# Suction pool cleaner with wheels

**Who and why**
- Owners of home pools who are tired of vacuuming by hand. The cleaner hangs on the filter pump's suction hose and wheels itself about the floor.
- Mid-priced: cost matters, but it must last several seasons.
- 20,000 a year.

**What it must do**
- Clean a path at least 180 mm wide, at 6 to 10 m/min.
- Steer itself: straight runs of at least 1.5 m, then turns of varying size.
- Start turning away from a wall or corner within 30 s.
- Swallow leaves, sand and gravel up to 6 mm.
- Ride over floor fittings 4 mm high and follow coves of 300 mm radius.
- Let the owner clear a blockage without tools.

**What it must fit**
- Supply: 132 L/min at 0.3 bar of suction, and nothing else. The hose kit has a regulator valve.
- Hose: standard 38 mm (1 1/2 inch) push-fit cuff, free to turn so that the hose doesn't twist.
- Chlorinated water and full sun.

**Limits**
- Standing size within 330 x 240 x 240 mm.
- No more than 2.5 kg dry.
- Lifted out by hand full of water: 50 N.
- In the water it sinks and stays upright, hose upward.

**How we work**
- We mould plastics and cut our own tools. Machining capacity is small, so keep second operations few.
- Assembly is by hand, with screwdrivers and a small press.

**Design reasoning**

## What the water can pay for

The pump gives 2.2 L/s and there is no other supply, so a water turbine has to drive everything. I aim the flow through a throat of 30 x 23 mm with 8 mm corners, 635 mm². If 85% of the water takes that way, it leaves at 1.87 L/s / 635 mm² = 2.9 m/s. Striking the vanes at a mean radius of 27 mm, it gives 1.87 kg/s x 2.9 m/s x 0.027 m = 0.15 N m when held. At 420 rpm the vanes move away at 1.2 m/s, and 0.09 N m is left.

About 8 m/min on a 200 mm tyre is 12.5 rpm, so I need 33.6:1. A pinion of 10 teeth in a ring of 126 inside the wheel gives 12.6:1. Alone, that would run the cleaner at 21 m/min. A train of 12, 24, 24 and 32 teeth ahead of it supplies the other 2.67, and its two idlers bridge the 87.5 mm from the turbine to a drive shaft at the front.

Before losses that makes 3 N m at the wheels, or 30 N at the tread. I estimate 1.5 N of weight under water and 8 N of suction, which at a friction of 0.7 lets the tyres push with about 7 N. The tyres therefore slip at a wall while the turbine keeps turning, and the steering needs exactly that.

Rigid blades that fill the chamber would leave about 1 mm at the wall and jam on 6 mm gravel. Blades cut short enough to pass it would let water by. I hinge six curved TPU vanes in an acetal hub instead: they open to the same 1 mm, and fold to leave 13 mm.

## Turning without a driver

Two wheels on one axle let the cleaner spin on the spot; four would scrub. The simplest steering stops the left wheel at intervals, but then the cleaner swings forward round that wheel and keeps pushing into the corner. Reversing it backs that side out and turns faster: 22.9° for each degree of steering cam, against 10°.

So each wheel carries two rings of teeth, 126 facing in and 97 facing out, and the left pinion moves between them. The left drive shaft swings 2° about a crowned hexagon in the drive gear. A slide carries its outer bearing 4.5 mm, which moves the pinion 5.7 mm, enough to leave one ring before it enters the other. The cam holds the slide forward for straight runs. In its five notches, two springs push the pinion into the inner ring.

Those springs need checking. With the turbine stalled on the left wheel alone, the shaft carries 0.15 x 32/12 = 0.4 N m, which is 64 N at the pinion's 6.25 mm radius and 23 N pushing the teeth apart. The springs give 33 N at the slide, or 33 x 128/161 = 26 N at the mesh. That holds by an eighth, but a 10% spring tolerance nearly uses that up, so they must be stronger.

The cam must turn about once in two minutes. Two worm stages could do it, but would need crossed shafts and more tools. Six identical compound gears of 37 and 12 teeth, stacked alternately on the turbine shaft and a pin beside it, give 859:1 from one tool. Each lobe spans 38° of cam, which is 1.7 m of travel.

## Everything drops in at the seam

I split the body at axle height and lay the gears' shafts and pins in open saddles there. Closed bores would need long side cores, and shafts threaded in from the side by hand. A retainer on the right and a slide housing on the left clamp the lot with seven screws.

The body, covers and wheels are ABS, to be ordered in UV-stabilised grades; the skirts, tyres and swivel need such grades too. Gears, bearings, cam and slide are acetal, which runs wet without grease; its life in chlorinated water has to be confirmed. The drive shafts are PBT-GF30, because their pinions are moulded on. In the narrower mesh, 6.7 mm wide, the stalled pinion's teeth see about 64 / (6.7 x 1.25 x 0.3) = 25 MPa. Pins and turbine shaft are 316 stainless.

Most of the different parts are injection mouldings, with walls around 2.5 mm. Only two mouldings are machined: the hub's bore is drilled and the wheel's bearing seats are bored, since draft would spoil both fits. One wheel, one shaft bearing and one reduction gear serve every position. Even so there are 28 injection tools, and two for the foam floats.

I buy open 15 x 24 x 5 ball bearings with acetal races and glass balls, the screws and one circlip.

## Staying on the floor

Four hinged skirts in front and four behind close the suction room, and each runs on two 14 mm rollers. A front skirt lifts its rollers 7.9 mm and a rear one 8.1 mm. On a 300 mm cove the floor rises 13.8 mm at the rear rollers, 90 mm behind the axle. The body pitches nose-down by about 5° to make up the difference, as the tilt also carries those rollers further up the curve. The front skirts then need some 5 mm of their 7.9.

When the drive rears the body about 5°, the rear skirts reach their stops and prop it. The nose stays within 99.5 mm of the axle, so the 100 mm tyres meet a wall first. One lug on each tyre stands 8.5 mm proud and heaves the cleaner once a turn, to shift it off an edge.

The hose fits a tapered swivel, 37.4 mm at the tip and 38.9 mm at the root, which turns on an HDPE washer. Floats of expanded PP at the rear and under the hood keep the port up. There are no cables.

## Assembly and service

The latch goes in first, then the drive shafts with the slide, the springs, idlers, steering gears and turbine. Retainer and housing are screwed down over them. The top cover, already carrying swivel and turbine cover, is hinged on. Throat, skirts and wheels snap in place from outside. Last, the right wheel is turned forward by hand; nothing may jam or skip. The circlip needs pliers, so a push-on clip has to replace it.

For a blockage, the owner lifts the latch and the cover takes the upper half of the turbine chamber with it. The throat comes out when its two legs are pinched, and a wheel when its clip is pinched from inside.

## Check against the brief

- **Path:** met, 199 mm over the skirts.
- **Speed:** 7.9 m/min at 420 rpm, to be tested. At full flow the sums miss the limit of 10: slipping tyres load the turbine with only 0.02 N m, so before losses it runs at about 900 rpm, or 17 m/min. The regulator has to bring it down, and that costs some suction; its setting has to be worked out.
- **Runs and turns:** 1.7 m at least, met. The five turns are laid out for 225° to 450°; slip will change them, to be tested.
- **Leaving a wall:** lobe and both flanks pass in 23 s at 420 rpm, met on timing. Getting out of a tight corner is to be tested.
- **Gravel:** from throat to hose, the narrowest place is the 13 mm past a folded vane. Entry under the skirts is to be tested, as is the way of leaves through the throat.
- **Fittings:** 4 mm is to be tested. The front skirts lift, as the push on the roller passes above their hinge. The side plates stand 5 mm off the floor, and about 4.4 mm when the body rears, which clears the fitting by 0.4 mm, before tolerances. Feet at 4 mm would sink to about 3.5 mm and have to slide up over the edge, so a little more water slips in at the sides, a loss still to be worked out. At 5 mm the push passes through the hinge, and the ramp between the rollers takes over only at about 5.4 mm, so an edge in that band may stop it.
- **Coves:** met by geometry head-on; running along one is to be tested.
- **Clearing without tools:** met as drawn, by hand latch and clips.
- **Hose and supply:** cuff met by the taper, free turning by 0.5 mm of end play; the turbine's torque is to be tested.
- **Size:** met, 295 mm wide and at most 217 mm over opposed lugs.
- **Mass:** about 2.0 kg, an estimate that meets the limit.
- **Lifting:** half of the 50 N reaches the latch, about 1.8 mm ahead of its pivot. That opens with some 45 N mm, and a jerk to twice the load makes 90 N mm. A spring of 4.7 N would hold with only 4.7 N x 18.5 mm = 87 N mm, so a jerk could throw the latch open, and the full cleaner would swing down on its hinge. I therefore wind the spring from 0.8 mm wire with nine working coils, for 9.4 N x 18.5 mm = 174 N mm. The tab lifts harder for it, with about 6 N at first and 10 N when open. Met at the latch for the steady pull and that jerk; the handle is to be tested.
- **Sinking upright:** to be tested; I expect about 0.15 kg under water.
- **Second operations:** two mouldings. The steel shaft and pins must also be cut and chamfered, and most kinds of pin knurled. At 24 a cleaner, 480,000 a year, these must be bought finished. Cost isn't worked out, and the number of tools weighs on it.

Some weak spots stay open. The gears run open, so sand will wear them, and a life of several seasons has to be shown. The springs are 304 stainless, which chlorides attack sooner than 316; they must change to it. The left shaft is a lattice, to keep its sections thin. If a wheel jams, bending reaches about 1.9 N m over some 32 mm³, nearly 60 MPa, far above what the slipping tyres normally allow. Its sharp corners can double that, near the strength of PBT-GF30, so they must be rounded. In the shortest notch the slide falls only about 4.2 mm, so the reverse mesh is shallowest there, and its hold under load needs a sum.

design.py (build123d, millimetres) builds the pieces and their assembly, and ends with product, the parts list, where each made piece names the folder of its shop programs. Its other words: bodies: what moves as one, the first standing still; joins: how the copies of a body hold; joints: a tree, each at 0 in the pose drawn; stops: copies that meet at the end of a range; loops: pins that close a linkage; couples: gears, screws, belts and cables; followers: pushed along until they touch; rolls: how it runs on the floor; springs: their two ends; order: each copy with the way it comes from, and how far; show: about six seconds of the product at work; along: threaded on before the wire is fixed; wobbles: wheels off centre; yearly: how many are made in a year; spec: the ratings, loads, sizes and flows of such a product; drives: what moves each axis. Part 1 of 2:

FILE: design.py
"""Two-wheel suction pool cleaner: a vane turbine drives both wheels, and a cam reverses the left one at intervals."""
import functools
import math

from build123d import *


# Body pieces have their origin in the middle of the wheel axis; the front is -y, the left wheel is at +x.
# Wheels, gears and shafts are built along z.

# ---- moulding
WALL = 2.5
RIB = 2.2                    # at its top edge
DRAFT, LEAST_DRAFT = 0.6, 0.52
PILOT_D, BOSS_D, SCREW_CLEAR_D = 2.8, 7.4, 3.8      # for 3.5 thread-forming screws
SNAP_PLAY = 0.25                                    # behind each barb, so that it latches at any tolerance
PIN_4_TIGHT, PIN_4_FREE, PIN_3_TIGHT, PIN_3_FREE = 3.94, 4.25, 2.94, 3.25       # holes for the knurled pins
HINGE_PIN, LATCH_PIN, SKIRT_PIN, FOLLOWER_PIN = (4, 30, 0.4), (3, 42, 0.3), (4, 45, 0.4), (3, 14, 0.3)      # diameter, length and chamfer

# ---- wheels, measured outward from the tyre's inner face
TYRE_R, TREAD_R, TYRE_W, TYRE_X = 100, 98, 33, 112
BLOCKS, BLOCK_L = 30, 13.5
LUG_R, LUG_L, LUG_LEAD = 108.5, 14.6, 3             # the lug leads a spoke's tip by 3 degrees
FACE_R, DISH_R, DISH_FLOOR_R, DISH_Z = 85, 75, 61, 24
RIM_R, RIM_Z, LIP_R = 95.5, (2.5, 30.5), 86         # the tyre's seat and inner lip
SPOKES, SPOKE_TOP, SPOKE_SHOULDER = 5, 33.4, 30.3
TRIM_LEG_R, TRIM_LEG_ANGLE, TRIM_LEG_W = 38, 9, 6
CAP_D, CAP_TOP = 28, 35.5
BEARING = (15, 24, 5)                               # size 6802
BEARING_Z, SEAT_D, SEAT_STOCK = (-2, 22), 23.92, 0.25    # the seats are bored after moulding
STUB_END, STUB_BORE = 139.2, 9.5
# One spoke of the trim: its clockwise edge from the tip inward, the root between two spokes, its other edge outward.
SPOKE_FOOT = ([(75, -3.2), (60, -3.8), (47, -5), (35, -8.3)], [(22.5, 22), (30.5, 18.3), (41, 19.3), (54, 23.3), (64.5, 27.5)])
SPOKE_EDGE = ([(74.4, -2.2), (60, -2.6), (47, -3.6), (34, -6.8)], [(21.3, 20.8), (30, 16.7), (41, 17.8), (54, 21.8), (64, 26)])
SPOKE_CREST = ([(74, -0.7), (60, -0.6), (45, -1), (29, -3.5)], [(15.5, 15.5), (28, 13), (45, 9), (60, 4.7), (73.4, 0.8)])

# ---- body
HALF_W = 106.5
NOSE_Y, REAR_Y, FLOOR_Z = -98.5, 90, -47            # all of the nose lies within R99.5, so that the tyres meet a wall first
SEAT_FOOT, SEAT_TOP, SEAT_H = 36.3, 26.5, 7         # the raised latch seat: half widths and height
# Lower body by height: z, y of the chin, x and y of its edge, x and y of its foot, y at the side, y at the rear
TUB_ROWS = [(0, NOSE_Y, 55, -97.5, 61, -95.9, -94.2, REAR_Y), (-8, -97, 52.5, -96.2, 58, -94.4, -92.7, 89), (-16, -93.8, 49.5, -93.2, 54.5, -91.6, -89.8, 87.5),
            (-24, -88, 46, -87.6, 51, -86.4, -84.8, 85.3), (-32, -80.8, 43, -80.6, 48, -80.1, -78.8, 82.4), (-40, -71.8, 42, -71.6, 47, -71.3, -70.3, 78),
            (FLOOR_Z, -61.5, 42, -61.3, 47, -61, -60.2, 72)]
# The side plates close the suction room to 5 above the floor, so that they clear a fitting of 4 even when the body rears
SIDE_FOOT = -95
SIDE_PLATE = [(-94.8, 0), (-93.3, -11, "arc"), (-88, -22), (-66, -61), (-48.5, -82.3, "arc"), (-10, SIDE_FOOT), (10, SIDE_FOOT), (52, -81, "arc"), (78, -53)]
CHIN_RECESS, CHIN_RECESS_DEPTH = [(104.5, -15.8), (61, -19.6), (56, -21, "arc"), (51.5, -23.5), (41, -32), (41, -36), (104.5, -36)], 0.7
GRILLE_X, GRILLE_PITCH, GRILLE_SLOTS = 29, 12, 6
TOWER_R = 21                                        # the side wall rises round the stub axle
# Top cover by angle from the front seam: radius of the hood's middle, x and radius of the valley, of the ridge, radius at the side.
COVER_ROWS = [(9.5, 99.1, 33.5, 99, 35, 99.1, 95.6), (20, 97.1, 39.5, 96.2, 48, 98.6, 95.1), (31, 93, 45, 91.7, 59.5, 97.6, 93.9),
              (43, 87.6, 49.5, 86.4, 68.5, 96.5, 91.6), (56, 82.5, 52, 81.6, 74.3, 95, 90.6), (69, 79.2, 53.5, 78.2, 77.2, 93.7, 90.2),
              (82, 77.3, 54.5, 76.2, 78.5, 92.7, 90.2), (96, 76.3, 55.5, 75.2, 79.5, 92, 90.2),
              (110, 76.3, 56.5, 75.2, 80.5, 91.5, 90), (124, 77.5, 57.5, 76.4, 81.5, 91, 89.6), (138, 79.8, 58.5, 78.8, 82.5, 90.5, 89.2),
              (152, 83, 59.5, 82.3, 83.5, 90, 89), (166, 86.6, 60.5, 86.3, 84.5, 89.6, 89.1), (180, REAR_Y, 61.5, REAR_Y, 85.5, REAR_Y, REAR_Y)]
BROW = [(33, -98, 16), (57.5, -95, 25.8), (82, -90.4, 36.1), (108, -79.5, 51.1)]
CHEEK = [(-94.2, 0), (-89.7, 23.8, "arc"), (-74.3, 53.9)]
VALLEY_BAND = (0.15, 0.1)                           # a facet lines each valley: its reach onto hood and slope, as parts of the slope's width
LAMP_DEPTH = 1.5
BLISTER_ANGLE, BLISTER_R = 48, 9
HANDLE_Z = (76.8, 96)
HANDLE_FRONT = [(0, 41), (30, 37.5), (55, 28), (70, 15.5), (80, -3)]
HANDLE_BACK = [(0, 63), (35, 60), (65, 50), (85, 34), (94, 14)]
PORT_Y, PORT_D, PORT_TOP = -5, 38, 99
PORT_TAPER = (37.4, 38.9)                           # tip and root: the 38.1 (1 1/2 inch) cuff of a standard pool hose grips from 15 below the tip
RECESS_Y, RECESS_D, RECESS_FLOOR = -8, 48, 65.7
SWELL_AT, SWELL_R, SWELL_HALF = (-6, 3), (76.1, 72.5), 40       # the hood swells round the recess: axis, radius in the middle and at the ends
VENT_X, VENT_Y, VENT = 98.5, (8, 22, 36), (5, 10)   # the hood's air leaves by its highest points, beside the tyres
SWIVEL_Z, WASHER_T = RECESS_FLOOR - 3, 1.4          # the swivel's flange has 0.5 of end play
HINGE_Y, HINGE_X, KNUCKLE_R, COVER_OPEN = 92.5, 85, 4.5, 174
HEEL_R = (15.5, 21)                                 # from the hinge: where the side walls' heels meet when the cover is open
LUG_X = (HINGE_X - 12, HINGE_X + 12)                # the lower body's hinge lugs
LATCH_W, LATCH_PIVOT, LATCH_OPEN = 37, (-87.5, -14), 20
LATCH_SPRING_Y, LATCH_SPRING_Z = -69, (-35.7, -18.2)
TONGUE_Y, TONGUE_END = (LATCH_PIVOT[0] - 3, LATCH_PIVOT[0] - 0.6), -6       # the cover's tongue, which the latch hooks
TONGUE_LEAD = (1.5, 2.3)                            # depth and height of the chamfer that brings it onto the hook's slope

# ---- skirts
SKIRTS, SKIRT_PITCH = 4, 50
RAIL_Y, RAIL_Z = (-39, 64), -64                     # rear rail
SKIRT_HINGE = (20, -22.5)                           # inward of and below a rail's edge
GROOVE_W, GROOVE_H = 2.4, 15                        # a bracket's grip on its rail
ROLLER_D, ROLLER_HOLE = 14, 7
ROLLER_REACH, ROLLER_DROP = (22, 46), 6.5           # outward of and below the hinge, front and rear
SKIRT_SWING = ((-15, 20), (-35, 10))                # how far each falls to follow the floor, and lifts to its stop
TAB_X, TAB_W, TAB_SLOT = 13, 9, (2.1, 5.5)          # the floor's slot is measured outward from the rail

# ---- drive: all of it lies at axle height
PIN_D, PIN_BORE, PIN_L, PIN_EDGE = 6.35, 6.55, 50, 0.5        # 1/4 inch bar
HUB_BORE, HUB_PILOT = 6.6, 5.4                      # drilled after moulding, so that both ends bear
PIN_X = 76.4                                        # outer ends of shaft and idler pins
SHAFT_L = 167.5
TRAVEL_M, TURBINE_TEETH, IDLER_TEETH, DRIVE_TEETH = 1.25, 12, 24, 32
PINION_TEETH, RING_TEETH, SUN_TEETH, PINION_SHIFT = 10, 126, 97, 0.4
DEEP_MESH = 0.35                                    # modules added to the ring's teeth, so that they stay in mesh with every play taken up
STEER_M, SMALL_TEETH, LARGE_TEETH, SMALL_SHIFT, STAGES = 1, 12, 37, 0.2, 6
STEER_ROOT_R = 0.4                                  # at the foot of the reduction gears' teeth, which carry the cam's torque
BACKLASH = 0.24
DRIVE_Y = -TRAVEL_M * (RING_TEETH - PINION_TEETH) / 2
IDLER_Y = (DRIVE_Y + TRAVEL_M * (DRIVE_TEETH + 3 * IDLER_TEETH) / 2, DRIVE_Y + TRAVEL_M * (DRIVE_TEETH + IDLER_TEETH) / 2)
TURBINE_Y = IDLER_Y[0] + TRAVEL_M * (IDLER_TEETH + TURBINE_TEETH) / 2
STEER_Y = TURBINE_Y - STEER_M * (SMALL_TEETH + LARGE_TEETH) / 2
GEAR_X, GEAR_W = -28, 8                             # inner face and width of the travel gears
STACK_X, STACK_PITCH = 27, 6
DRIVE_D, HEX_AF, PINION_X = 12, 9, (117, 132.2)
SLEEVE_L, SLEEVE_SEAT, SLEEVE_WEB = 28, 23, 12.6    # the drive gear's length, the floor of its round seat, the seat of its screw
HARD_PILOT_D, PILOT_END = 3, 72                     # the screw's pilot in the glass-filled shaft, and where it meets the core hole
MESH_X = 128                                        # drafted pinions and rings have their true section here
BUSH_D, BUSH_L, BUSH_LAND = 20, 16, 9               # the middle of its running land, from the flange
SWING_X = GEAR_X - 5                                # the crown of the left shaft's hexagon
BUSH_X = (-91.2, -56.2, 103.6)                      # faces of the flanges
CLIP_GROOVE, CLIP_T = 11.5, 1                       # DIN 471 circlip 12 x 1
COLLAR_D, END_PLAY = 15.5, 0.4                      # a collar outside each shaft's bearings; inside, the circlip or the drive gear
CLIP_X = BUSH_X[2] - BUSH_L - END_PLAY - CLIP_T
CHAMBER_R, CHAMBER_X, HUB_X = 43.5, 23.5, 22.6
LIP_LEAD = 0.5                                      # chamfer on the chamber's lip, which centres the turbine cover as it shuts
HUB_ENDS = (GEAR_X - GEAR_W, STACK_X + STACK_PITCH - 0.3)
STEER_PIN_X = CHAMBER_X + 1.3                       # the steering pin's inner end lies in the chamber's wall
STEER_PIN_END = STEER_PIN_X + PIN_L
VANES, SOCKET_R, VANE_OPEN, VANE_FOLDED = 6, 16, -14, 68          # a folded vane leaves 13 to the chamber's wall, more than passes under the skirts
VANE_HANGS = [VANE_OPEN, VANE_OPEN, VANE_FOLDED, VANE_FOLDED, 19, VANE_OPEN]      # where its weight leaves each vane when dry
COVER_SCREWS, COVER_SCREW_Z = [(0, -41), (36, 43), (-36, 43)], 48
FRONT_SCREW_Y = DRIVE_Y - 13                        # screws on both sides of the drive shaft hold it down against the wheels' teeth
RETAINER_SCREWS = [(-81, FRONT_SCREW_Y, 0), (-54, 4, 0), (-82.5, -51.5, 0)]
THROAT_Y, THROAT, THROAT_L = -9, (34, 27), 16
CAM_R, CAM_X, CAM_W, NOTCH_DEPTH = 42, 80, 7, 4.8
TURNS = [225, 360, 270, 450, 315]                   # degrees that the cleaner turns in each notch of the cam
TURN_PER_DEGREE, FLANK_TURN = 22.9, 210             # cleaner's degrees for one of the cam, and for both flanks of a notch
FALL, RISE, CAM_LEAD = 11, 18, 6                    # degrees of cam that the falling and the rising flank take, and that are left of the present run
FOLLOWER_D, FOLLOWER_BORE = 8, 3.2
FOLLOWER_Y = TURBINE_Y - CAM_R - FOLLOWER_D / 2
SLIDE_X, SLIDE_TRAVEL = CAM_X + CAM_W / 2, 4.5
SLIDE_BOSS, SLIDE_ARM, WING_T = (12.8, 12.5), (7.3, 5), 3.5       # half sizes of its boss in y and z, and of its arm in x and z
# The latch's spring has 9 working coils and is 23.1 long when free; it presses with 9.4 N, to hold the latch through a jerk on the handle
SLIDE_SPRING, LATCH_SPRING = (10, 1), (7, 0.8)      # outside and wire
SPRING_X, SPRING_Y = (SLIDE_X - 12.5, SLIDE_X + 12.5), (-46.7, -24.7)
CHEEK_X, GUIDE_X, GUIDE_Z = SLIDE_X - SLIDE_ARM[0] - 0.3, (82, 97), SLIDE_BOSS[1] + 0.2
SLIDE_STOP_Y = DRIVE_Y + SLIDE_BOSS[0] + SLIDE_TRAVEL
POCKET_X = (SPRING_X[0] - SLIDE_SPRING[0] / 2 - 0.3, SPRING_X[1] + SLIDE_SPRING[0] / 2 + 0.3)       # the springs' pocket
POCKET_Y, POCKET_Z = (SPRING_Y[0] - RIB - 0.5, SPRING_Y[1] + WING_T + SLIDE_TRAVEL + 0.5), SLIDE_ARM[1] + 0.2
SADDLE_X = CAM_X + CAM_W + 0.9                      # of the turbine shaft's left end
HOUSING_SCREWS = [(69, FRONT_SCREW_Y, 0), (57, -33.5, 0), (97.3, SLIDE_STOP_Y + 3.8, POCKET_Z), (93.3, 27, 0)]      # the third boss stops the slide
# With its two floats of expanded PP, 60 g a litre, the flooded cleaner weighs about 0.15 kg, and sinks level with the port up.
FLOAT_Y, FLOAT_Z, FLOAT_W, FLOAT_POST = (63.5, 77.5), (-16, 14), 150, (53, 70.5)
HOOD_FLOAT_W, HOOD_FLOAT_Y, HOOD_FLOAT_Z = 94, (-72, -30), (35, RECESS_FLOOR - 0.3)

AXLE = Pos(0, 0, TYRE_R)
INSIDE_X = HALF_W - WALL
SIDE_X = HALF_W - 4.1                               # inner face of the side plates and heels
DECK_X = INSIDE_X - 0.7                             # outer edge of retainer and slide housing
SKIRT_X = [SKIRT_PITCH * (k - (SKIRTS - 1) / 2) for k in range(SKIRTS)]
SKIRT_Y = (RAIL_Y[0] + SKIRT_HINGE[0], RAIL_Y[1] - SKIRT_HINGE[0])
SKIRT_Z = RAIL_Z + SKIRT_HINGE[1]
RIGHTWARD = Plane(origin=(0, 0, 0), x_dir=(0, -1, 0), z_dir=(-1, 0, 0))
FRONT = Plane.XZ             # sketches in x and z; depth runs toward the front


# ---------------------------------------------------------------- sketches and plain features
def tan(degrees):
    return math.tan(math.radians(degrees))


def polar(r, degrees, *mark):
    return (r * math.cos(math.radians(degrees)), r * math.sin(math.radians(degrees)), *mark)


def spun(point, degrees):
    v = Vector(*point[:2]).rotate(Axis.Z, degrees)
    return (v.X, v.Y, *point[2:])


def edges_through(points):
    """A closed chain of lines; a point marked "arc" is the middle of an arc between its neighbours."""
    edges, count = [], len(points)
    for k, point in enumerate(points):
        after = points[(k + 1) % count]
        if len(point) == 2:
            edges.append(Edge.make_line(point, after) if len(after) == 2 else Edge.make_three_point_arc(point, after[:2], points[(k + 2) % count]))
    return edges


def anticlockwise(points):
    return sum(a[0] * b[1] - a[1] * b[0] for a, b in zip(points, points[1:] + points[:1])) > 0


def inset(points, by):
    """The same outline, moved inward."""
    edges, way, moved = edges_through(points), by if anticlockwise(points) else -by, []
    left = lambda edge, at: Vector(0, 0, 1).cross(edge % at)
    for before, edge in zip(edges[-1:] + edges, edges):
        a, b = left(before, 1), left(edge, 0)
        corner = edge @ 0 + (a + b) * way / (1 + a.dot(b))
        moved.append((corner.X, corner.Y))
        if edge.geom_type == GeomType.CIRCLE:
            middle = edge @ 0.5 + left(edge, 0.5) * way
            moved.append((middle.X, middle.Y, "arc"))
    return moved


def sketch(points, plane=Plane.XY, at=0):
    return plane.offset(at) * Face(Wire(edges_through(points)))


def rectangle(x0, x1, y0, y1, r=0):
    if not r:
        return [(x0, y0), (x1, y0), (x1, y1), (x0, y1)]
    c = r * (1 - math.sqrt(0.5))
    return [(x0 + r, y0), (x1 - r, y0), (x1 - c, y0 + c, "arc"), (x1, y0 + r), (x1, y1 - r), (x1 - c, y1 - c, "arc"), (x1 - r, y1),
            (x0 + r, y1), (x0 + c, y1 - c, "arc"), (x0, y1 - r), (x0, y0 + r), (x0 + c, y0 + c, "arc")]


def hexagon(across_flats):
    return [polar(across_flats / math.sqrt(3), 60 * k) for k in range(6)]


def tapered(plane, *levels):
    """A ruled solid through (outline, height) levels; a polygon's sides are true planes."""
    if any("arc" in point for point in levels[0][0]):
        return Solid.make_loft([sketch(points, plane, at).outer_wire() for points, at in levels], ruled=True)
    rings = [[plane.from_local_coords((*point, at)) for point in points] for points, at in levels]
    sides = [[a[k - 1], a[k], b[k], b[k - 1]] for a, b in zip(rings, rings[1:]) for k in range(len(a))]
    return Solid(Shell([Face(Wire.make_polygon(corners)) for corners in (rings[0], rings[-1], *sides)]))


def prism(points, start, end, draft=DRAFT, plane=Plane.XY):
    """An extrusion that has its outline at start and leans in toward end by the draft (out, if that is negative)."""
    if not draft:
        return Solid.extrude(sketch(points, plane, start), plane.z_dir * (end - start))
    return tapered(plane, (points, start), (inset(points, abs(end - start) * tan(draft)), end))


def both_ways(points, half, plane=Plane.YZ, draft=DRAFT):
    """An extrusion to both sides of a parting plane, with draft each way."""
    far = inset(points, half * tan(draft))
    return tapered(plane, (far, -half), (points, 0), (far, half))


def block(x0, x1, y0, y1, start, end, draft=DRAFT, r=0):
    return prism(rectangle(x0, x1, y0, y1, r), start, end, draft)


def turned(points):
    """A solid of revolution about z, from its (radius, z) outline."""
    return Solid.revolve(sketch(points, Plane.XZ), 360, Axis.Z)


def peg(d, start, end, at=(0, 0), draft=DRAFT, plane=Plane.XY):
    far = d / 2 - abs(end - start) * tan(draft)
    return plane.location * Pos(*at) * turned([(0, start), (d / 2, start), (far, end), (0, end)])


def bar(d, x0, x1, y, z=0):
    """A cylinder along x."""
    return peg(d, x0, x1, (y, z), 0, Plane.YZ)


def pair(shape):
    return [shape, shape.mirror(Plane.YZ)]


def gear_outline(module, teeth, shift=0, ring=False, gap_first=False, deeper=0, root_r=0):
    """Involute teeth of 20 degrees, one centred on +x. For a ring gear: the outline of its opening."""
    # From 90 teeth the flanks are straight, within about 0.05 of the involute
    pitch, involute = module * teeth / 2, lambda a: math.tan(a) - a
    base = pitch * math.cos(math.radians(20))
    tip, root = pitch + module * (shift + (1.2 if ring else 0.9)), pitch + module * (shift - deeper - (0.9 if ring else 1.2))
    thick = module * (math.pi / 2 + 2 * shift * tan(20)) + (BACKLASH if ring else -BACKLASH) / 2
    half = lambda r: math.degrees(thick / 2 / pitch + involute(math.radians(20)) - involute(math.acos(min(base / r, 1))))
    foot = root + root_r
    flare = lambda r: math.degrees((root_r - math.sqrt((r - root) * (foot + root_r - r))) / r) if r < foot else 0
    low = max(base, foot) if base > root + 0.15 else foot
    rounding = [(root,), (root + root_r / 3, "arc")] if root_r else []
    flank = rounding + [(foot,)] * (low > foot) + [(low,), ((low + tip) / 2, "arc"), (tip,)] if teeth < 90 else [(root,), (tip,)]
    return [polar(r, (k + gap_first / 2) * 360 / teeth + side * (half(r) + flare(r)), *mark) for k in range(teeth) for side in (-1, 1) for r, *mark in flank[::-side]]


def drafted_teeth(outline, root, end, true_at, draft=LEAST_DRAFT):
    """Long teeth, which taper from their root and have the true outline where they mesh."""
    return prism(inset(outline, -abs(true_at - root) * tan(draft)), root, end, draft)


def running_bore(narrow, wide):
    return peg(PIN_BORE, narrow, wide, draft=-LEAST_DRAFT)


# ---------------------------------------------------------------- lower body
@functools.cache
def tub(wall=0):
    """The lower body's outer form, or the room that a wall leaves in it."""
    sections = []
    for k, (z, chin, edge_x, edge_y, foot_x, foot_y, side_y, rear) in enumerate(TUB_ROWS):
        above, below = TUB_ROWS[max(k - 1, 0)], TUB_ROWS[min(k + 1, len(TUB_ROWS) - 1)]
        front, back = (wall * math.hypot(1, (below[i] - above[i]) / (below[0] - above[0])) for i in (1, 7))
        x = min(HALF_W - wall, HALF_W - 1) + z * tan(DRAFT)
        half = [(SEAT_FOOT, chin + front), (edge_x, edge_y + front), (foot_x, foot_y + front), (x, side_y + front), (x, rear - back)]
        sections.append(sketch(half + [(-u, v) for u, v in half[::-1]], at=z).outer_wire())
    form = Solid.make_loft(sections)
    return form.split(Plane.XY.offset(FLOOR_Z + wall)) if wall else form


def rib(x0, x1, y0, y1, top=0):
    """A rib that stands on the floor of the lower body."""
    return block(x0, x1, y0, y1, top, FLOOR_Z, -DRAFT)


def scroll(radius, half_width):
    """The turbine chamber below the seam: square in front, round behind."""
    outline = [(TURBINE_Y - radius, 2), (TURBINE_Y - radius + 0.5, -radius - 1), (TURBINE_Y, -radius - 1),
               (TURBINE_Y + radius * math.sqrt(0.5), -radius * math.sqrt(0.5) - 0.5, "arc"), (TURBINE_Y + radius, 0), (TURBINE_Y + radius + 0.1, 2)]
    return prism(outline, -30, 30, 0, Plane.YZ) & block(-half_width, half_width, -60, 80, 2, -50)


def tab_slots():
    """Where the skirt brackets' tabs pass the floor."""
    out = sum(TAB_SLOT) / 2
    return [(x + TAB_X, RAIL_Y[0] - out) for x in SKIRT_X] + [(-x - TAB_X, RAIL_Y[1] + out) for x in SKIRT_X]


def latch_window():
    return block(-LATCH_W / 2 - 0.4, LATCH_W / 2 + 0.4, -105, -75.3, -8, -45, -DRAFT)


def hub_openings():
    """Where the turbine's two pinions pass the chamber's sides."""
    return [bar(18.4, -CHAMBER_X - 4.5, -CHAMBER_X + 1.5, TURBINE_Y), bar(15.4, CHAMBER_X - 1.5, CHAMBER_X + 4.5, TURBINE_Y)]


def steer_pin_seat(play=0):
    """Takes the steering pin's inner end. It is blind, so that the chamber stays shut and the pin can't reach the vanes."""
    return bar(PIN_D + 2 * play, STEER_PIN_X - 0.2, STACK_X, STEER_Y)


def shaft_slot(x0, x1, d=DRIVE_D, up=0, down=0):
    """Lets the left drive shaft swing."""
    r = d / 2 + 0.8
    return prism(rectangle(DRIVE_Y - r, DRIVE_Y + r + SLIDE_TRAVEL + 0.6, -r - down, r + up, r - 0.3), x0, x1, 0, Plane.YZ)


def heel():
    """The rear of a side plate, against which the open cover rests."""
    return [(HINGE_Y + y, z) for r in HEEL_R[::-1] for y, z in [polar(r, 90 + DRAFT - COVER_OPEN)]] + [(REAR_Y + 0.6, 0)]


def screw_boss(x, y, top):
    return Pos(x, y) * turned([(0, top), (BOSS_D / 2, top), (3.9, top - 14), (5.2, FLOOR_Z), (0, FLOOR_Z)])


def stub_bore(end):
    return peg(STUB_BORE, INSIDE_X - 1.5, end, draft=-0.55, plane=Plane.YZ)


@functools.cache
def make_lower_body():
    chamber_wall, pivot_y, pivot_z = CHAMBER_X + WALL, *LATCH_PIVOT
    latch_x, slot, seat = LATCH_W / 2 + 0.4, (TAB_SLOT[1] - TAB_SLOT[0]) / 2, SPRING_Y[0] - 0.1
    with BuildPart() as frame:          # all that stands inside the tub
        add(rib(-chamber_wall, chamber_wall, TURBINE_Y - CHAMBER_R - WALL, TURBINE_Y + CHAMBER_R + WALL))
        add(rib(-chamber_wall, -CHAMBER_X, IDLER_Y[1] - 7, TURBINE_Y - CHAMBER_R))
        # saddle walls of the travel gears and of the right drive shaft
        add([rib(-37.3 - RIB, -37.3, IDLER_Y[1] - 7, TURBINE_Y + 8), rib(-70 - RIB, -70, -99, TURBINE_Y + 8)])
        add([rib(x - RIB, x, -99, DRIVE_Y + 14) for x in (-58.4, -93.5)])
        # saddle walls of the steering gears; the first is also a cheek of the springs' pocket, and a pad widens the chamber's wall for the pin's inner end
        add([rib(POCKET_X[0] - RIB, POCKET_X[0], seat - 1, STEER_Y + 8), rib(STEER_PIN_END - 2.9, STEER_PIN_END - 2.9 + RIB, STEER_Y - 6, STEER_Y + 8)])
        add(rib(chamber_wall - 1, STACK_X - 0.4, STEER_Y - 6, STEER_Y + 6))
        add(rib(SADDLE_X, SADDLE_X + RIB, TURBINE_Y - 8, HOUSING_SCREWS[3][1]))
        # the slide's pocket: cheeks, two guides under its boss, the springs' seat and a rib under each spring
        add([rib(CHEEK_X - RIB, CHEEK_X, DRIVE_Y - 3, seat - 1), *[rib(POCKET_X[1], 105, y - 0.9, y + 0.9) for y in (-39, -30)]])
        add([rib(x - 1, x + 1, -99, seat - 1, -GUIDE_Z) for x in GUIDE_X])
        add(rib(POCKET_X[0] - RIB, 105, seat - RIB, seat, POCKET_Z - 0.4))
        add([rib(x - 1, x + 1, seat - 1, POCKET_Y[1] - 3, -POCKET_Z) for x in SPRING_X])
        # gussets behind the cover's hinge
        add([gusset for x, top in ((LUG_X[0], 0), (HINGE_X, -5.5), (LUG_X[1], 0)) for gusset in pair(rib(x - 1, x + 1, REAR_Y - 10.5, 95, top))])
        # cheeks of the latch and the pad of its spring; the float's bay with its cross wall and posts
        add(pair(rib(latch_x, latch_x + 3, -99, -81, -7)))
        add(block(-4.2, 4.2, LATCH_SPRING_Y - 4.2, LATCH_SPRING_Y + 2.5, LATCH_SPRING_Z[0], FLOOR_Z, -DRAFT))
        bay = TURBINE_Y + CHAMBER_R + WALL
        add(pair(rib(chamber_wall - 1, 105, bay - RIB, bay)))
        add(pair(rib(FLOAT_POST[0] - 0.8, FLOAT_POST[0] + 0.8, bay - 1, 95, FLOAT_Z[0])) + pair(peg(3.7, FLOAT_Z[0] + 16, FLOAT_Z[0] - 32, FLOAT_POST, -DRAFT)))
        # screw bosses; the two at the front are tied to the wall
        add([screw_boss(*at) for at in RETAINER_SCREWS + HOUSING_SCREWS])
        add([rib(x - 0.8, x + 0.8, -99, y, -1) for x, y, _ in (RETAINER_SCREWS[0], HOUSING_SCREWS[0])])
        # only the springs' seat and the boss before it rise above the seam; the slide's arm passes through the seat
        add(tub(WALL / 2) + block(POCKET_X[0] + 0.2, POCKET_X[1] - 0.1, -70, 0, -1, 10), mode=Mode.INTERSECT)
        add(block(CHEEK_X + 0.05, 2 * SLIDE_X - CHEEK_X - 0.05, seat - 4, seat + 2, -POCKET_Z, 10, -DRAFT), mode=Mode.SUBTRACT)
    with BuildPart() as side:
        add(prism(SIDE_PLATE + heel(), 100, 110, 0, Plane.YZ))
        add(block(SIDE_X, HALF_W, -120, 120, 0, -TYRE_R), mode=Mode.INTERSECT)
    with BuildPart() as tower:
        add(prism([(-TOWER_R, 0), (0, TOWER_R - 0.5, "arc"), (TOWER_R, 0)], 100, 110, 0, Plane.YZ))
        add(block(INSIDE_X, HALF_W, -30, 30, 0, 30), mode=Mode.INTERSECT)
        add([rib(100.3, 105, y - 1, y + 1, 11) & block(90, 110, -20, 20, FLOOR_Z + 1, 20, 0) for y in (-14.5, 14.5)])      # a finger's width from the clip's prongs
        # The stub axle, on a cone that spreads a knock over the wall. Its bearings are a sliding fit, so that a wheel comes off by hand.
        stub, first = BEARING[0] / 2 - 0.04, TYRE_X + BEARING_Z[0]
        add(Plane.YZ.location * turned([(0, 105), (TOWER_R - 1.5, 105), (TOWER_R - 1.5, HALF_W + 0.5), (8.7, HALF_W + 2.2), (8.7, first), (stub, first),
                                        (stub, STUB_END - 0.5), (stub - 0.5, STUB_END), (0, STUB_END)]))
    with BuildPart() as body:
        add(tub())
        add(pair((prism(CHIN_RECESS, 70, 105, 0, FRONT) & block(30, 110, -110, -79, 0, -40, -DRAFT)) - tub(CHIN_RECESS_DEPTH)), mode=Mode.SUBTRACT)
        add(pair(side.part))
        add(tub(WALL), mode=Mode.SUBTRACT)
        with Locations(*[(way * (GRILLE_X + GRILLE_PITCH * k), 0) for k in range(GRILLE_SLOTS) for way in (1, -1)]):     # grille in the slope
            add(block(-1.5, 1.5, -78, -65, -22, FLOOR_Z - 1, -DRAFT), mode=Mode.SUBTRACT)
        add([frame.part, *pair(tower.part)])
        # raised latch seat with its bead
        add(prism([(-SEAT_FOOT, 0), (SEAT_FOOT, 0), (SEAT_TOP, SEAT_H), (-SEAT_TOP, SEAT_H)], -NOSE_Y - WALL - 1, -NOSE_Y + 1, 0, FRONT)
            & block(-50, 50, NOSE_Y, NOSE_Y + WALL, 0, SEAT_H, 1))
        add(Solid.make_loft([sketch(rectangle(-w, w, y, NOSE_Y + 1.5), at=z).outer_wire()
                             for w, y, z in ((22, NOSE_Y + 1, -3), (24, NOSE_Y - 0.4, 0), (22, NOSE_Y + 0.5, 3))], ruled=True))
        # turbine chamber with its lip, cored from below, and the throat's opening
        lip = rectangle(-CHAMBER_X - 1.1, CHAMBER_X + 1.1, TURBINE_Y - CHAMBER_R - 1.1, TURBINE_Y + CHAMBER_R + 1.1)
        add(tapered(Plane.XY, (lip, 0), (inset(lip, 0.7 * tan(DRAFT)), 0.7), (inset(lip, LIP_LEAD), 1.5)))
        add(scroll(CHAMBER_R, CHAMBER_X), mode=Mode.SUBTRACT)
        add(block(-CHAMBER_X, CHAMBER_X, TURBINE_Y + 6, TURBINE_Y + CHAMBER_R, FLOOR_Z - 1, -8) - scroll(CHAMBER_R + WALL, 29), mode=Mode.SUBTRACT)
        add(block(-THROAT[0] / 2 - 0.2, THROAT[0] / 2 + 0.2, THROAT_Y - THROAT[1] / 2 - 0.2, THROAT_Y + THROAT[1] / 2 + 0.2, FLOOR_Z + 3, FLOOR_Z - 1, -DRAFT, 10), mode=Mode.SUBTRACT)
        add(pair(block(18.6, 21.7, THROAT_Y - 5.3, THROAT_Y + 5.3, FLOOR_Z + 3, FLOOR_Z - 1, -DRAFT)), mode=Mode.SUBTRACT)
        # skirt rails, and slots for the brackets' tabs
        add([block(-INSIDE_X, INSIDE_X, y - 1.1, y + 1.1, RAIL_Z, FLOOR_Z + 0.5, -DRAFT) for y in RAIL_Y])
        with Locations(*tab_slots()):
            add(block(-TAB_W / 2 - 0.4, TAB_W / 2 + 0.4, -slot, slot, FLOOR_Z + 3.5, FLOOR_Z - 1, -DRAFT), mode=Mode.SUBTRACT)
        # latch window; each end of the pivot pin lies in a saddle of the cheek and under a bridge beside it
        add(latch_window(), mode=Mode.SUBTRACT)
        add(pair(block(13.4, latch_x + 1, pivot_y - 4, pivot_y + 4, -7.5, pivot_z, 1)))
        add(pair(bar(PIN_3_FREE, 12, latch_x + 4, pivot_y, pivot_z)), mode=Mode.SUBTRACT)
        add(pair(block(latch_x, latch_x + 4, pivot_y - PIN_3_FREE / 2, pivot_y + PIN_3_FREE / 2, pivot_z, -6, -1)), mode=Mode.SUBTRACT)
        add(peg(4.4, LATCH_SPRING_Z[0] - 1, LATCH_SPRING_Z[0] + 3, (0, LATCH_SPRING_Y), 4))
        add(peg(3.2, LATCH_SPRING_Z[0] - 2, FLOOR_Z - 1, (0, LATCH_SPRING_Y - 0.6), -1), mode=Mode.SUBTRACT)
        # saddles of shaft, pins and bearings; openings for the pinions and the left drive shaft
        add([bar(PIN_D, -PIN_X, -37, y) for y in (TURBINE_Y, *IDLER_Y)], mode=Mode.SUBTRACT)
        add([steer_pin_seat(), bar(PIN_D, 56, STEER_PIN_END, STEER_Y), bar(PIN_D, SADDLE_X - 1, SHAFT_L - PIN_X, TURBINE_Y), bar(BUSH_D, -110, -55, DRIVE_Y)], mode=Mode.SUBTRACT)
        add(hub_openings(), mode=Mode.SUBTRACT)
        add([shaft_slot(CHEEK_X - 4, CHEEK_X + 1, up=2), shaft_slot(SIDE_X - 1, 110, COLLAR_D, up=2)], mode=Mode.SUBTRACT)
        # screw pilots: those at the front run on to the wall, the others are cored from below
        pilot = [(0, 1), (1.8, 1), (1.8, 0), (PILOT_D / 2, -0.8), (PILOT_D / 2, -12)]
        with Locations(RETAINER_SCREWS[0], HOUSING_SCREWS[0]):
            add(turned(pilot + [(1.3, -16), (0.6, -19), (0, -19)]), mode=Mode.SUBTRACT)
        with Locations(*RETAINER_SCREWS[1:], *HOUSING_SCREWS[1:]):
            add(turned(pilot + [(0, -12)]), mode=Mode.SUBTRACT)
        add([Pos(x, y) * turned([(0, top - 14.5), (1.7, top - 14.5), (3, FLOOR_Z - 1), (0, FLOOR_Z - 1)]) for x, y, top in RETAINER_SCREWS[1:] + HOUSING_SCREWS[1:]], mode=Mode.SUBTRACT)
        add(pair(stub_bore(STUB_END + 1)), mode=Mode.SUBTRACT)
        # hinge lugs of the top cover
        add(pair(block(HINGE_X - 9.2, HINGE_X + 9.2, REAR_Y - 5, REAR_Y + 2, -5.2, 1, -DRAFT)), mode=Mode.SUBTRACT)
        add([lug for x in LUG_X for lug in pair(knuckle(x, 3))])
        add(pair(bar(PIN_4_FREE, HINGE_X - 16, HALF_W + 1, HINGE_Y)), mode=Mode.SUBTRACT)
    return body.part


def knuckle(x, half):
    """A barrel of the cover's hinge, with crowned ends for draft."""
    ends = [(0, -half), (2.2, -half), (KNUCKLE_R, 0.15 - half), (KNUCKLE_R, half - 0.15), (2.2, half), (0, half)]
    return Plane.YZ.location * Pos(HINGE_Y, 0, x) * turned(ends)


# ---------------------------------------------------------------- top cover
def cover_section(row, wall):
    angle, hood, valley_x, valley, ridge_x, ridge, edge = row
    out = Vector(0, -math.cos(math.radians(angle)), math.sin(math.radians(angle)))
    side_x = lambda r: HALF_W - wall - r * out.Z * tan(1)
    steep = wall * math.tan(math.atan2(ridge - valley, ridge_x - valley_x) / 2)
    crown = min(0.5, angle / 30) * math.sin(math.radians(angle)) ** 0.2 if 0 < angle < 180 else 0
    core = TOWER_R + 2 - wall
    run, rise = ridge_x - valley_x, ridge - valley
    band = [(valley_x + steep / 2 - VALLEY_BAND[0] * run, valley - wall), (valley_x + steep + VALLEY_BAND[1] * run, valley + VALLEY_BAND[1] * rise - wall)]
    half = [*band, (ridge_x + steep, ridge - wall), ((ridge_x + side_x(edge)) / 2, (ridge + edge) / 2 - wall + crown + 0.02, "arc"),
            (side_x(edge - wall), edge - wall), (side_x(core), core)]
    points = half + [(-x, *rest) for x, *rest in half[::-1]] + [(0, hood - wall + 0.02, "arc")]
    return sketch(points, Plane(origin=(0, 0, 0), x_dir=(1, 0, 0), z_dir=Vector(1, 0, 0).cross(out))).outer_wire()


def cheek(depth):
    """The surface under the brows, which falls back a little toward the wheel, as a solid."""
    outline = [(y + depth * -y / 95, z - depth * z / 95, *mark) for y, z, *mark in CHEEK]
    outline = [(outline[0][0] - 0.1, -3), *outline, (-40, 60), (-40, -3)]
    return Solid.extrude(sketch(outline, Plane.YZ, HALF_W + 4).moved(Pos(Y=0.16)), Vector(-84, -84 * 0.04, 0))


def nose(wall):
    """The raised trapezoid above the latch seat, with its bevels, as a solid."""
    return Solid.make_loft([sketch([(0, -4), (x + 5.1 - 2 * wall, -4), (x - 25.5 - 2 * wall, 20), (0, 20)], FRONT, y).outer_wire()
                            for x, y in ((48, 99.2), (80, 90.4))], ruled=True)


def swell(wall):
    """The soft rim round the port's recess, as a solid."""
    middle, ends = (r - wall for r in SWELL_R)
    barrel = turned([(0, -SWELL_HALF), (ends, -SWELL_HALF), (middle, 0, "arc"), (ends, SWELL_HALF), (0, SWELL_HALF)])
    return (Plane.YZ.location * Pos(*SWELL_AT) * Rot(Z=-90) * barrel) & block(-45, 45, RECESS_Y - 42, RECESS_Y + 42, 55, 90, 0)


@functools.cache
def hood(wall=0):
    """The top cover's outer form, or the room that a wall leaves in it."""
    seam_row = (0, -NOSE_Y, SEAT_FOOT - 1.5, -NOSE_Y, SEAT_FOOT, -NOSE_Y, 95.2)
    with BuildPart() as form:
        add(Solid.make_loft([cover_section(row, wall) for row in COVER_ROWS]))
        add(Solid.make_loft([cover_section(row, wall) for row in (seam_row, COVER_ROWS[0])], ruled=True))
        add(swell(wall))
        if wall:
            scoop = prism([(30, -105), (30, -94.8 + wall - WALL), (110, -78.2 + wall - WALL), (110, -105)], -2, 60, 1) - cheek(wall + 0.6)
        else:
            brow = Solid.make_loft([sketch([(y - 1, z + 2.8), (y + 4, z - 11.2), (y + 4, -2), (-106, -2), (-106, z + 2.8)], Plane.YZ, x).outer_wire() for x, y, z in BROW])
            slope = Plane(origin=(0, -89.8, 27.5), x_dir=(1, 0, 0), z_dir=(0, -math.cos(math.radians(17)), math.sin(math.radians(17))))
            lamp = prism([(38, -22), (94.5, -18), (104.5, 32), (38, 32)], 1, -7, 42, slope) - cheek(LAMP_DEPTH)
            scoop = brow - (cheek(0) - lamp)
        add(pair(scoop - nose(wall)), mode=Mode.SUBTRACT)
    return form.part


def handle_plan(front, back):
    """The handle seen from above, its front edge moved back and its rear edge moved back by so much."""
    spline = lambda half, by: Edge.make_spline([(-x, y + by * (1 + (x / 70) ** 2)) for x, y in half[:0:-1]] + [(x, y + by * (1 + (x / 70) ** 2)) for x, y in half])
    a, b = spline(HANDLE_FRONT, front), spline(HANDLE_BACK, back)
    return Wire([a, Edge.make_line(a @ 1, b @ 1), b, Edge.make_line(b @ 0, a @ 0)])


def handle_arch(drop, rise, draft=-0.7):
    """The handle seen from the front; its channel widens toward the rear, and its outside narrows."""
    low, top = HANDLE_Z[0] + rise, HANDLE_Z[1] - drop
    outline = [(-100, low - 9), (-62, low - 9), (-48, low - 2.6, "arc"), (-28, low - 0.2), (28, low - 0.2), (48, low - 2.6, "arc"), (62, low - 9), (100, low - 9),
               (100, top - 9.5), (75, top - 3, "arc"), (50, top - 0.3), (0, top, "arc"), (-50, top - 0.3), (-75, top - 3, "arc"), (-100, top - 9.5)]
    return prism(inset(outline, -55 * tan(draft)), 10, -120, draft, FRONT)


@functools.cache
def handle_hollow():
    """The channel in the back of the handle."""
    return Solid.extrude(Face(handle_plan(WALL + 0.3, 25)).moved(Pos(Z=60)), (0, 0, 40)) & handle_arch(WALL, WALL) & prism(rectangle(-84, 84, 60, 110), 10, -110, -0.7, FRONT)


def tongue_window(front):
    """Takes the latch's hook, with 0.35 to spare under it."""
    return prism(rectangle(-6.5, 6.5, -1.35, 5.5), 86, front, -1, FRONT)


def hinge_hole(end):
    return bar(PIN_4_TIGHT, HINGE_X - 10, SIDE_X, HINGE_Y) + bar(PIN_4_FREE, SIDE_X - 1, end, HINGE_Y)


@functools.cache
def make_top_cover():
    with BuildPart() as handle:
        add(Solid.make_loft([handle_plan(0, 0).moved(Pos(Z=HANDLE_Z[0] - 12)), handle_plan(0.6, -0.6).moved(Pos(Z=HANDLE_Z[1] + 2))], ruled=True))
        add(handle_arch(0, 0, 0.7), mode=Mode.INTERSECT)
        add(handle_hollow(), mode=Mode.SUBTRACT)
    with BuildPart() as inside:
        add(peg(RECESS_D + 2 * WALL, RECESS_FLOOR, 80, (0, RECESS_Y), -1))
        with Locations(*COVER_SCREWS):
            add(peg(BOSS_D, COVER_SCREW_Z, 80, draft=-DRAFT))
        add(block(-9, 9, *TONGUE_Y, TONGUE_END, 45, -DRAFT))       # tongue for the latch
        add([gusset for x in (HINGE_X - 7, HINGE_X + 7) for gusset in pair(block(x - 0.8, x + 0.8, REAR_Y - 11, REAR_Y + 1, 0, 45, -DRAFT))])
        add(pair(block(FLOAT_POST[0] - 0.8, FLOAT_POST[0] + 0.8, FLOAT_Y[0] + 3, REAR_Y, FLOAT_Z[1] + 0.3, 70, -DRAFT)))       # hold the float down
        add(hood(), mode=Mode.INTERSECT)
    with BuildPart() as stop:           # the heel that stops the open cover
        add(prism([(76, 0), (HINGE_Y, 0), (HINGE_Y - (HEEL_R[1] + 1) * tan(DRAFT), HEEL_R[1] + 1), (76, 44)], 100, 110, 0, Plane.YZ))
        add(block(SIDE_X, HALF_W - 0.3, 70, 100, 0, 50, 1), mode=Mode.INTERSECT)
    with BuildPart() as cover:
        blister = Rot(X=90 - BLISTER_ANGLE) * Pos(Z=85.4) * Rot(X=-23) * Pos(Z=1.5 - BLISTER_R) * Rot(Y=90) * Solid.make_sphere(BLISTER_R)
        add([hood(), handle.part, blister, *pair(stop.part)])
        add(hood(WALL), mode=Mode.SUBTRACT)
        add(inside.part)
        # recess round the port, and the vents
        add([peg(RECESS_D, RECESS_FLOOR + WALL, 81, (0, RECESS_Y), -1), peg(PORT_TAPER[1] + 0.7, RECESS_FLOOR - 1, 81, (0, PORT_Y), -1)], mode=Mode.SUBTRACT)
        with Locations(*[(way * VENT_X, y) for y in VENT_Y for way in (1, -1)]):
            add(block(-VENT[0] / 2, VENT[0] / 2, -VENT[1] / 2, VENT[1] / 2, 74, 95, -DRAFT, 2), mode=Mode.SUBTRACT)
        # notch for the latch seat; the tongue's end with its lead-in, and its window
        add(prism([(-SEAT_FOOT - 1.7, -1), (SEAT_FOOT + 1.7, -1), (SEAT_TOP + 0.1, SEAT_H + 0.2), (-SEAT_TOP - 0.1, SEAT_H + 0.2)], 94, 102, -1, FRONT), mode=Mode.SUBTRACT)
        add(block(-9, 9, *TONGUE_Y, TONGUE_END, 0, -DRAFT))
        with Locations((0, TONGUE_Y[1], TONGUE_END)):
            depth, height = TONGUE_LEAD
            add(prism([(-depth, 0), (depth, 0), (depth, 2 * height)], -10, 10, 0, Plane.YZ), mode=Mode.SUBTRACT)
        add(tongue_window(93), mode=Mode.SUBTRACT)
        # pilots of the turbine cover's screws; notches for the drive shaft
        for at, depth in zip(COVER_SCREWS, (18, 12.5, 12.5)):
            add(Pos(*at, COVER_SCREW_Z) * turned([(0, 0), (1.8, 0), (PILOT_D / 2, 0.8), (PILOT_D / 2, 11), (PILOT_D / 2 - 0.1, depth), (0, depth)]), mode=Mode.SUBTRACT)
        add(pair(prism([(DRIVE_Y - 10.8, -1), (DRIVE_Y + 13.4, -1), (DRIVE_Y + 13.2, 1), (DRIVE_Y + 1.3, 11, "arc"), (DRIVE_Y - 10.6, 1)], 102, 108, 0, Plane.YZ)), mode=Mode.SUBTRACT)
        # hinge knuckles, and the pins' way past the heels
        add([gap for x in LUG_X for gap in pair(block(x - 3.3, x + 3.3, REAR_Y - 5, REAR_Y + 2, -1, 5.3))], mode=Mode.SUBTRACT)
        add(pair(knuckle(HINGE_X, 8.7)))
        add(pair(hinge_hole(HALF_W + 1)), mode=Mode.SUBTRACT)
    return cover.part


LATCH_FACE = [(-6.5, 3.7), (-9.6, 2.6, "arc"), (-10.7, -0.5), (-8, -7.5, "arc"), (1.5, -16.5), (5.3, -21, "arc"), (7.3, -27), (7.8, -29.5)]
LATCH_BACK = [(10.2, -29), (9.7, -26.5), (7.4, -19.6, "arc"), (3, -14.6), (-5.8, -6.2, "arc"), (-8.2, -0.6), (-7.8, 0.9, "arc"), (-6.5, 1.6)]

def make_latch():
    """Origin on its pivot. Lifting the tab draws the hook back out of the cover's tongue."""
    half = LATCH_W / 2
    under_panel = prism([(y + 0.3, z + 0.2, *mark) for y, z, *mark in LATCH_FACE[:7]] + [(20, -27), (20, 4)], -half, half, 0, Plane.YZ)
    with BuildPart() as latch:
        add(prism(LATCH_FACE + LATCH_BACK, -half, half, 0, Plane.YZ))
        add(prism([(-half, 6), (-half, -26.5), (2.5 - half, -29.3), (half - 2.5, -29.3), (half, -26.5), (half, 6)], -11, 12, DRAFT, FRONT), mode=Mode.INTERSECT)
        add(prism(rectangle(3 - half, half - 3, -15.5, -1.5, 1.5), -2, 12, -3, FRONT) - under_panel, mode=Mode.SUBTRACT)
        add([bar(1.8, -12, 12, y, z) for y, z in ((6.7, -23.4), (7.5, -26.2))])        # grip ribs
        # side returns, pivot box, hook, spring arm and the pad that stops it while the cover is open
        add(prism(rectangle(-6, 6, -22.3, -20.3), -7, -12.2, 1, FRONT))
        add(pair(prism([(-7.2, -6), (2.4, -15.3), (7.4, -15.2), (-0.5, -6.1)], half - 3, half + 1, 0, Plane.YZ) & prism(rectangle(half - 2.1, half - 0.3, -20, 0), 8, -9, DRAFT, FRONT)))
        add(prism([(-6.5, 3.7), (1.2, 3.8), (3.4, 3.75), (3.4, -4.15), (-7.8, -4.3), (-9, -0.5)], -14, 14, 0, Plane.YZ) & prism(rectangle(-13.1, 13.1, -6, 6), 10, -4, DRAFT, FRONT))
        add(prism([(-0.35, 2), (3, 2), (2.7, 18.4), (-0.3, 18.4), (-3, 14.3), (-3, 13.1), (-0.35, 13)], -5.8, 5.8, 0, Plane.YZ))
        add(prism([(-6, -6), (-4, -6), (-4, -4.4), (4, -4.4), (4, -6), (6, -6), (6, -2.1), (-6, -2.1)], 7.8, -22.5, LEAST_DRAFT, FRONT))
        add(prism(rectangle(-9.4, 9.4, -1.75, 1.6), 8, -4, -1, FRONT), mode=Mode.SUBTRACT)
        add(bar(PIN_3_TIGHT, -14, 14, 0), mode=Mode.SUBTRACT)
    return latch.part


def make_turbine_cover():
    """Upper half of the turbine chamber with the outlet."""
    drum = lambda r, x: bar(2 * r, -30, 30, TURBINE_Y) & block(-x, x, -60, 80, 0, 50)
    top = SWIVEL_Z - WASHER_T
    with BuildPart() as cover:
        add([drum(CHAMBER_R + WALL, CHAMBER_X + WALL), peg(PORT_D + 5.6, top, 10, (0, PORT_Y), -1)])
        with Locations(*COVER_SCREWS):
            add(peg(11.6, COVER_SCREW_Z, 0, draft=-DRAFT))
        (_, front_y), (rear_x, rear_y), _ = COVER_SCREWS
        add([block(-0.9, 0.9, front_y, -24, 42, 0, -DRAFT), *pair(block(CHAMBER_X + 1, rear_x, rear_y - 0.9, rear_y + 0.9, 30, 0, -DRAFT))])
        add([drum(CHAMBER_R, CHAMBER_X), peg(PORT_D + 0.5, top, 8, (0, PORT_Y), -1)], mode=Mode.SUBTRACT)
        add(block(-CHAMBER_X - 1.3, CHAMBER_X + 1.3, TURBINE_Y - CHAMBER_R - 1.3, TURBINE_Y + CHAMBER_R + 1.3, 0, 1.7), mode=Mode.SUBTRACT)
        add([*hub_openings(), steer_pin_seat(0.2)], mode=Mode.SUBTRACT)
        with Locations(*COVER_SCREWS):
            add([peg(7.6, COVER_SCREW_Z - 3, 0, draft=-DRAFT), peg(SCREW_CLEAR_D, 0, COVER_SCREW_Z, draft=0)], mode=Mode.SUBTRACT)
    return cover.part


def make_hose_swivel():
    """Origin under its flange. The tapered tube takes the push-fit cuff of a 38 mm (1 1/2 inch) pool hose."""
    r, (tip, root), top = PORT_D / 2, (d / 2 for d in PORT_TAPER), PORT_TOP - SWIVEL_Z
    with BuildPart() as swivel:
        revolve(sketch([(r - 2.1, -10), (r - 0.5, -10), (r - 0.1, -9.4), (r, 0), (r + 3.5, 0), (r + 3.5, WALL), (root, WALL), (tip, top - 0.6),
                        (tip - 0.5, top), (r - 2.1, top), (r - 2.55, top - 0.5)], Plane.XZ), Axis.Z)
    return swivel.part


def make_swivel_washer():
    with BuildPart() as washer:
        revolve(sketch(rectangle(PORT_D / 2 + 0.25, PORT_D / 2 + 3.5, 0, WASHER_T), Plane.XZ), Axis.Z)
    return washer.part


# ---------------------------------------------------------------- wheels
def rim_rib(play=0):
    return block(RIM_R - 1, RIM_R + 1.8 + play, -1.7 - play, 1.7 + play, RIM_Z[1], RIM_Z[0])


def trim_legs():
    """One leg under each spoke; the barbs face +x or -x."""
    places = [polar(TRIM_LEG_R, TRIM_LEG_ANGLE + k * 360 / SPOKES) for k in range(SPOKES)]
    return [Pos(x, y) * Rot(Z=0 if x > 0 else 180) for x, y in places]


@functools.cache
def make_wheel(bored=True):
    stock, mouth, width = 0 if bored else SEAT_STOCK, SEAT_D / 2 + 0.4, BEARING[2]
    seat, lead = SEAT_D / 2 - stock, 0.4 + stock
    (inner, outer), under = BEARING_Z, DISH_Z - WALL
    with BuildPart() as ring:
        add(turned([(74, 12), (83.2, 12), (83.45, 31), (74, 31)]))
        add(drafted_teeth(gear_outline(TRAVEL_M, RING_TEETH, PINION_SHIFT, ring=True, deeper=DEEP_MESH), 31, 12, MESH_X - TYRE_X, -LEAST_DRAFT), mode=Mode.SUBTRACT)
    with BuildPart() as sun:
        add(drafted_teeth(gear_outline(TRAVEL_M, SUN_TEETH, -PINION_SHIFT, gap_first=True), under + 1, under - 8, MESH_X - TYRE_X))
        add(peg(113.2, under - 9, under + 2), mode=Mode.SUBTRACT)
    with BuildPart() as wheel:
        revolve(sketch([(mouth, inner), (seat, inner + lead), (seat, inner + width), (10.9, inner + width), (10.7, outer), (seat, outer), (seat, outer + width - lead),
                        (mouth, outer + width), (14.4, outer + width), (14.5, DISH_Z), (DISH_FLOOR_R, DISH_Z), (DISH_R, TYRE_W), (FACE_R - 0.6, TYRE_W),
                        (FACE_R - 0.1, TYRE_W - 0.5), (FACE_R, RIM_Z[1]), (RIM_R, RIM_Z[1]), (RIM_R - 0.3, RIM_Z[0]), (RIM_R - 2.1, RIM_Z[0]), (RIM_R - 2.4, RIM_Z[1] - WALL),
                        (82.5, RIM_Z[1] - WALL), (82.5, TYRE_W - WALL), (DISH_R + 0.7, TYRE_W - WALL), (DISH_FLOOR_R + 0.7, under), (14.5, under), (14.25, inner)], Plane.XZ), Axis.Z)
        with PolarLocations(0, BLOCKS, LUG_LEAD):   # ribs that key the tyre
            add(rim_rib())
        with PolarLocations(0, 3 * SPOKES, LUG_LEAD + 6):
            add(block(82.8, RIM_R - 1.5, -0.9, 0.9, RIM_Z[1] - 2, 12))
        with PolarLocations(0, SPOKES, TRIM_LEG_ANGLE + 36):
            add(block(14, 57.2, -0.8, 0.8, under + 0.5, 15))
        with Locations(*trim_legs()):               # slots for the trim's legs
            add(block(-2.6, 0.1, -TRIM_LEG_W / 2 - 0.2, TRIM_LEG_W / 2 + 0.2, under - 1, DISH_Z + 1, -DRAFT), mode=Mode.SUBTRACT)
        add([ring.part, sun.part])
    return wheel.part


@functools.cache
def make_tyre():
    """Pulled over the rim, where its two lips and the ribs hold it; the lug is on +x."""
    # A maker moulds it about 3% small; here it has the size at which it sits
    pitch, half = 360 / BLOCKS, math.degrees(BLOCK_L / 2 / TYRE_R)
    groove = [polar(TYRE_R + 1, half - 0.15), polar(TREAD_R, half + 0.25), polar(TREAD_R, pitch / 2, "arc"), polar(TREAD_R, pitch - half - 0.25), polar(TYRE_R + 1, pitch - half + 0.15)]
    with BuildPart() as lug:
        extrude(sketch([(97.5, -LUG_L / 2 - 1.2), (LUG_R, -LUG_L / 2), (LUG_R, LUG_L / 2), (97.5, LUG_L / 2 + 1.2)], at=1.6), TYRE_W - 2.2, dir=(0, 0, 1))
        fillet(lug.faces().sort_by(Axis.X)[-1].edges(), 1)
    with BuildPart() as tyre:
        revolve(sketch([(LIP_R, 0), (TREAD_R - 1.2, 0), (TYRE_R, 1.8), (TYRE_R, TYRE_W - 1.8), (TREAD_R - 1.2, TYRE_W), (FACE_R + 0.1, TYRE_W), (FACE_R + 0.1, RIM_Z[1]),
                        (RIM_R, RIM_Z[1]), (RIM_R - 0.3, RIM_Z[0]), (LIP_R, RIM_Z[0])], Plane.XZ), Axis.Z)
        with PolarLocations(0, BLOCKS):
            add([prism(groove, -1, TYRE_W + 1, 0), rim_rib(0.1)], mode=Mode.SUBTRACT)
        add(lug.part)
        add(block(TYRE_R - 0.2, LUG_R - 2.7, -4.3, 4.3, TYRE_W + 1, -1, 0, 0.8), mode=Mode.SUBTRACT)
    return tyre.part


def star(spoke, z, by=0):
    """The trim's outline at one height, moved inward by so much."""
    leading, trailing = spoke
    gap = trailing[::-1] + [spun(p, 360 / SPOKES) for p in leading[::-1]]
    curve = Edge.make_spline([(*p, z) for p in gap], parameters=list(range(len(gap))))
    if by:
        tangents = [Vector(*gap[min(k + 1, len(gap) - 1)]) - Vector(*gap[max(k - 1, 0)]) for k in range(len(gap))]
        curve = Edge.make_spline([Vector(*p, z) + Vector(0, 0, by).cross(t.normalized()) for p, t in zip(gap, tangents)], parameters=list(range(len(gap))))
    curves = [curve.rotate(Axis.Z, k * 360 / SPOKES) for k in range(SPOKES)]
    return Wire([edge for a, b in zip(curves, curves[1:] + curves[:1]) for edge in (a, Edge.make_line(a @ 1, b @ 0))])


@functools.cache
def trim_hollow(wall=1.9):
    room = Solid.make_loft([star(SPOKE_FOOT, DISH_Z - 1, wall), star(SPOKE_EDGE, SPOKE_SHOULDER - wall + 0.3, wall - 0.2), star(SPOKE_CREST, SPOKE_TOP - wall)], ruled=True)
    return room & peg(2 * (68 - wall), DISH_Z - 1, 40, draft=2)


@functools.cache
def make_spoke_trim():
    catch = DISH_Z - WALL - SNAP_PLAY
    with BuildPart() as trim:
        add(Solid.make_loft([star(SPOKE_FOOT, DISH_Z), star(SPOKE_EDGE, SPOKE_SHOULDER), star(SPOKE_CREST, SPOKE_TOP)], ruled=True))
        add(trim_hollow() - peg(CAP_D + 5.2, DISH_Z - 2, 40, draft=-DRAFT), mode=Mode.SUBTRACT)
        add(turned([(DISH_FLOOR_R - 1.8, DISH_Z - 1), (DISH_R + 1.4, TYRE_W + 1.05), (80, TYRE_W + 1.05), (80, DISH_Z - 1)]), mode=Mode.SUBTRACT)
        add(peg(CAP_D + 1.4, DISH_Z - 1, 40, draft=-1), mode=Mode.SUBTRACT)
        leg = [(-1.9, SPOKE_TOP - 1.2), (0.7, SPOKE_TOP - 1.2), (0.6, DISH_Z), (0, DISH_Z), (0, catch), (0.55, catch), (0.5, catch - 0.75), (-0.5, catch - 3), (-1.7, catch - 3)]
        with Locations(*trim_legs()):               # snap legs
            add(prism(leg, -5, 5, 0, FRONT) & block(-5, 5, -TRIM_LEG_W / 2, TRIM_LEG_W / 2, catch - 4, 40, -DRAFT))
    return trim.part


def make_wheel_clip():
    """The centre cap, whose forked stem snaps through the stub axle; its prongs stand 10 into the body, to be pinched."""
    r, end, catch = STUB_BORE / 2 - 0.15, STUB_END - TYRE_X + 0.1, INSIDE_X - TYRE_X - SNAP_PLAY
    rim, tip = CAP_D / 2, catch - 10
    scooped = turned([(0, 30), (rim + 4, 30), (rim + 4, CAP_TOP - 3.6), (9, CAP_TOP - 1.35, "arc"), (0, CAP_TOP - 0.6)])
    with BuildPart() as clip:
        revolve(sketch([(0, 31.4), (6, 31.4), (rim, 31.7), (rim - 0.1, CAP_TOP - 1.8), (7, CAP_TOP - 0.45, "arc"), (0, CAP_TOP)], Plane.XZ), Axis.Z)
        with PolarLocations(0, 3, 60):              # three scoops leave a three-armed relief
            add(prism([(16, -6.5), (8.5, -4.4), (4.5, 0, "arc"), (8.5, 4.4), (16, 6.5)], 32, 37, -8) - scooped, mode=Mode.SUBTRACT)
        # stem
        add(turned([(0, tip), (r - 1.2, tip), (r - 0.8, tip + 0.5), (r - 0.8, catch - 4), (r + 0.7, catch - 0.8), (r + 0.7, catch), (r, catch), (r, end),
                    (8.7, end), (8.7, end + 1.7), (r, end + 2), (r, 32), (0, 32)]))
        add([both_ways(rectangle(-1.5, 1.5, z0, z1, 1.2), 10, FRONT, -1) for z0, z1 in ((tip - 2, 12), (14.5, 31.2))], mode=Mode.SUBTRACT)
        add([block(-8, 8, way * 3.6, way * 8, tip - 1, catch + 0.1, 0) for way in (1, -1)], mode=Mode.SUBTRACT)
    return clip.part


def make_bearing_inner_ring():
    bore, _, width = BEARING
    r = bore / 2 + 1.45
    with BuildPart() as ring:
        revolve(sketch([(bore / 2, 0), (r, 0), (r, 1.4), (r - 0.6, width / 2, "arc"), (r, width - 1.4), (r, width), (bore / 2, width)], Plane.XZ), Axis.Z)
    return ring.part
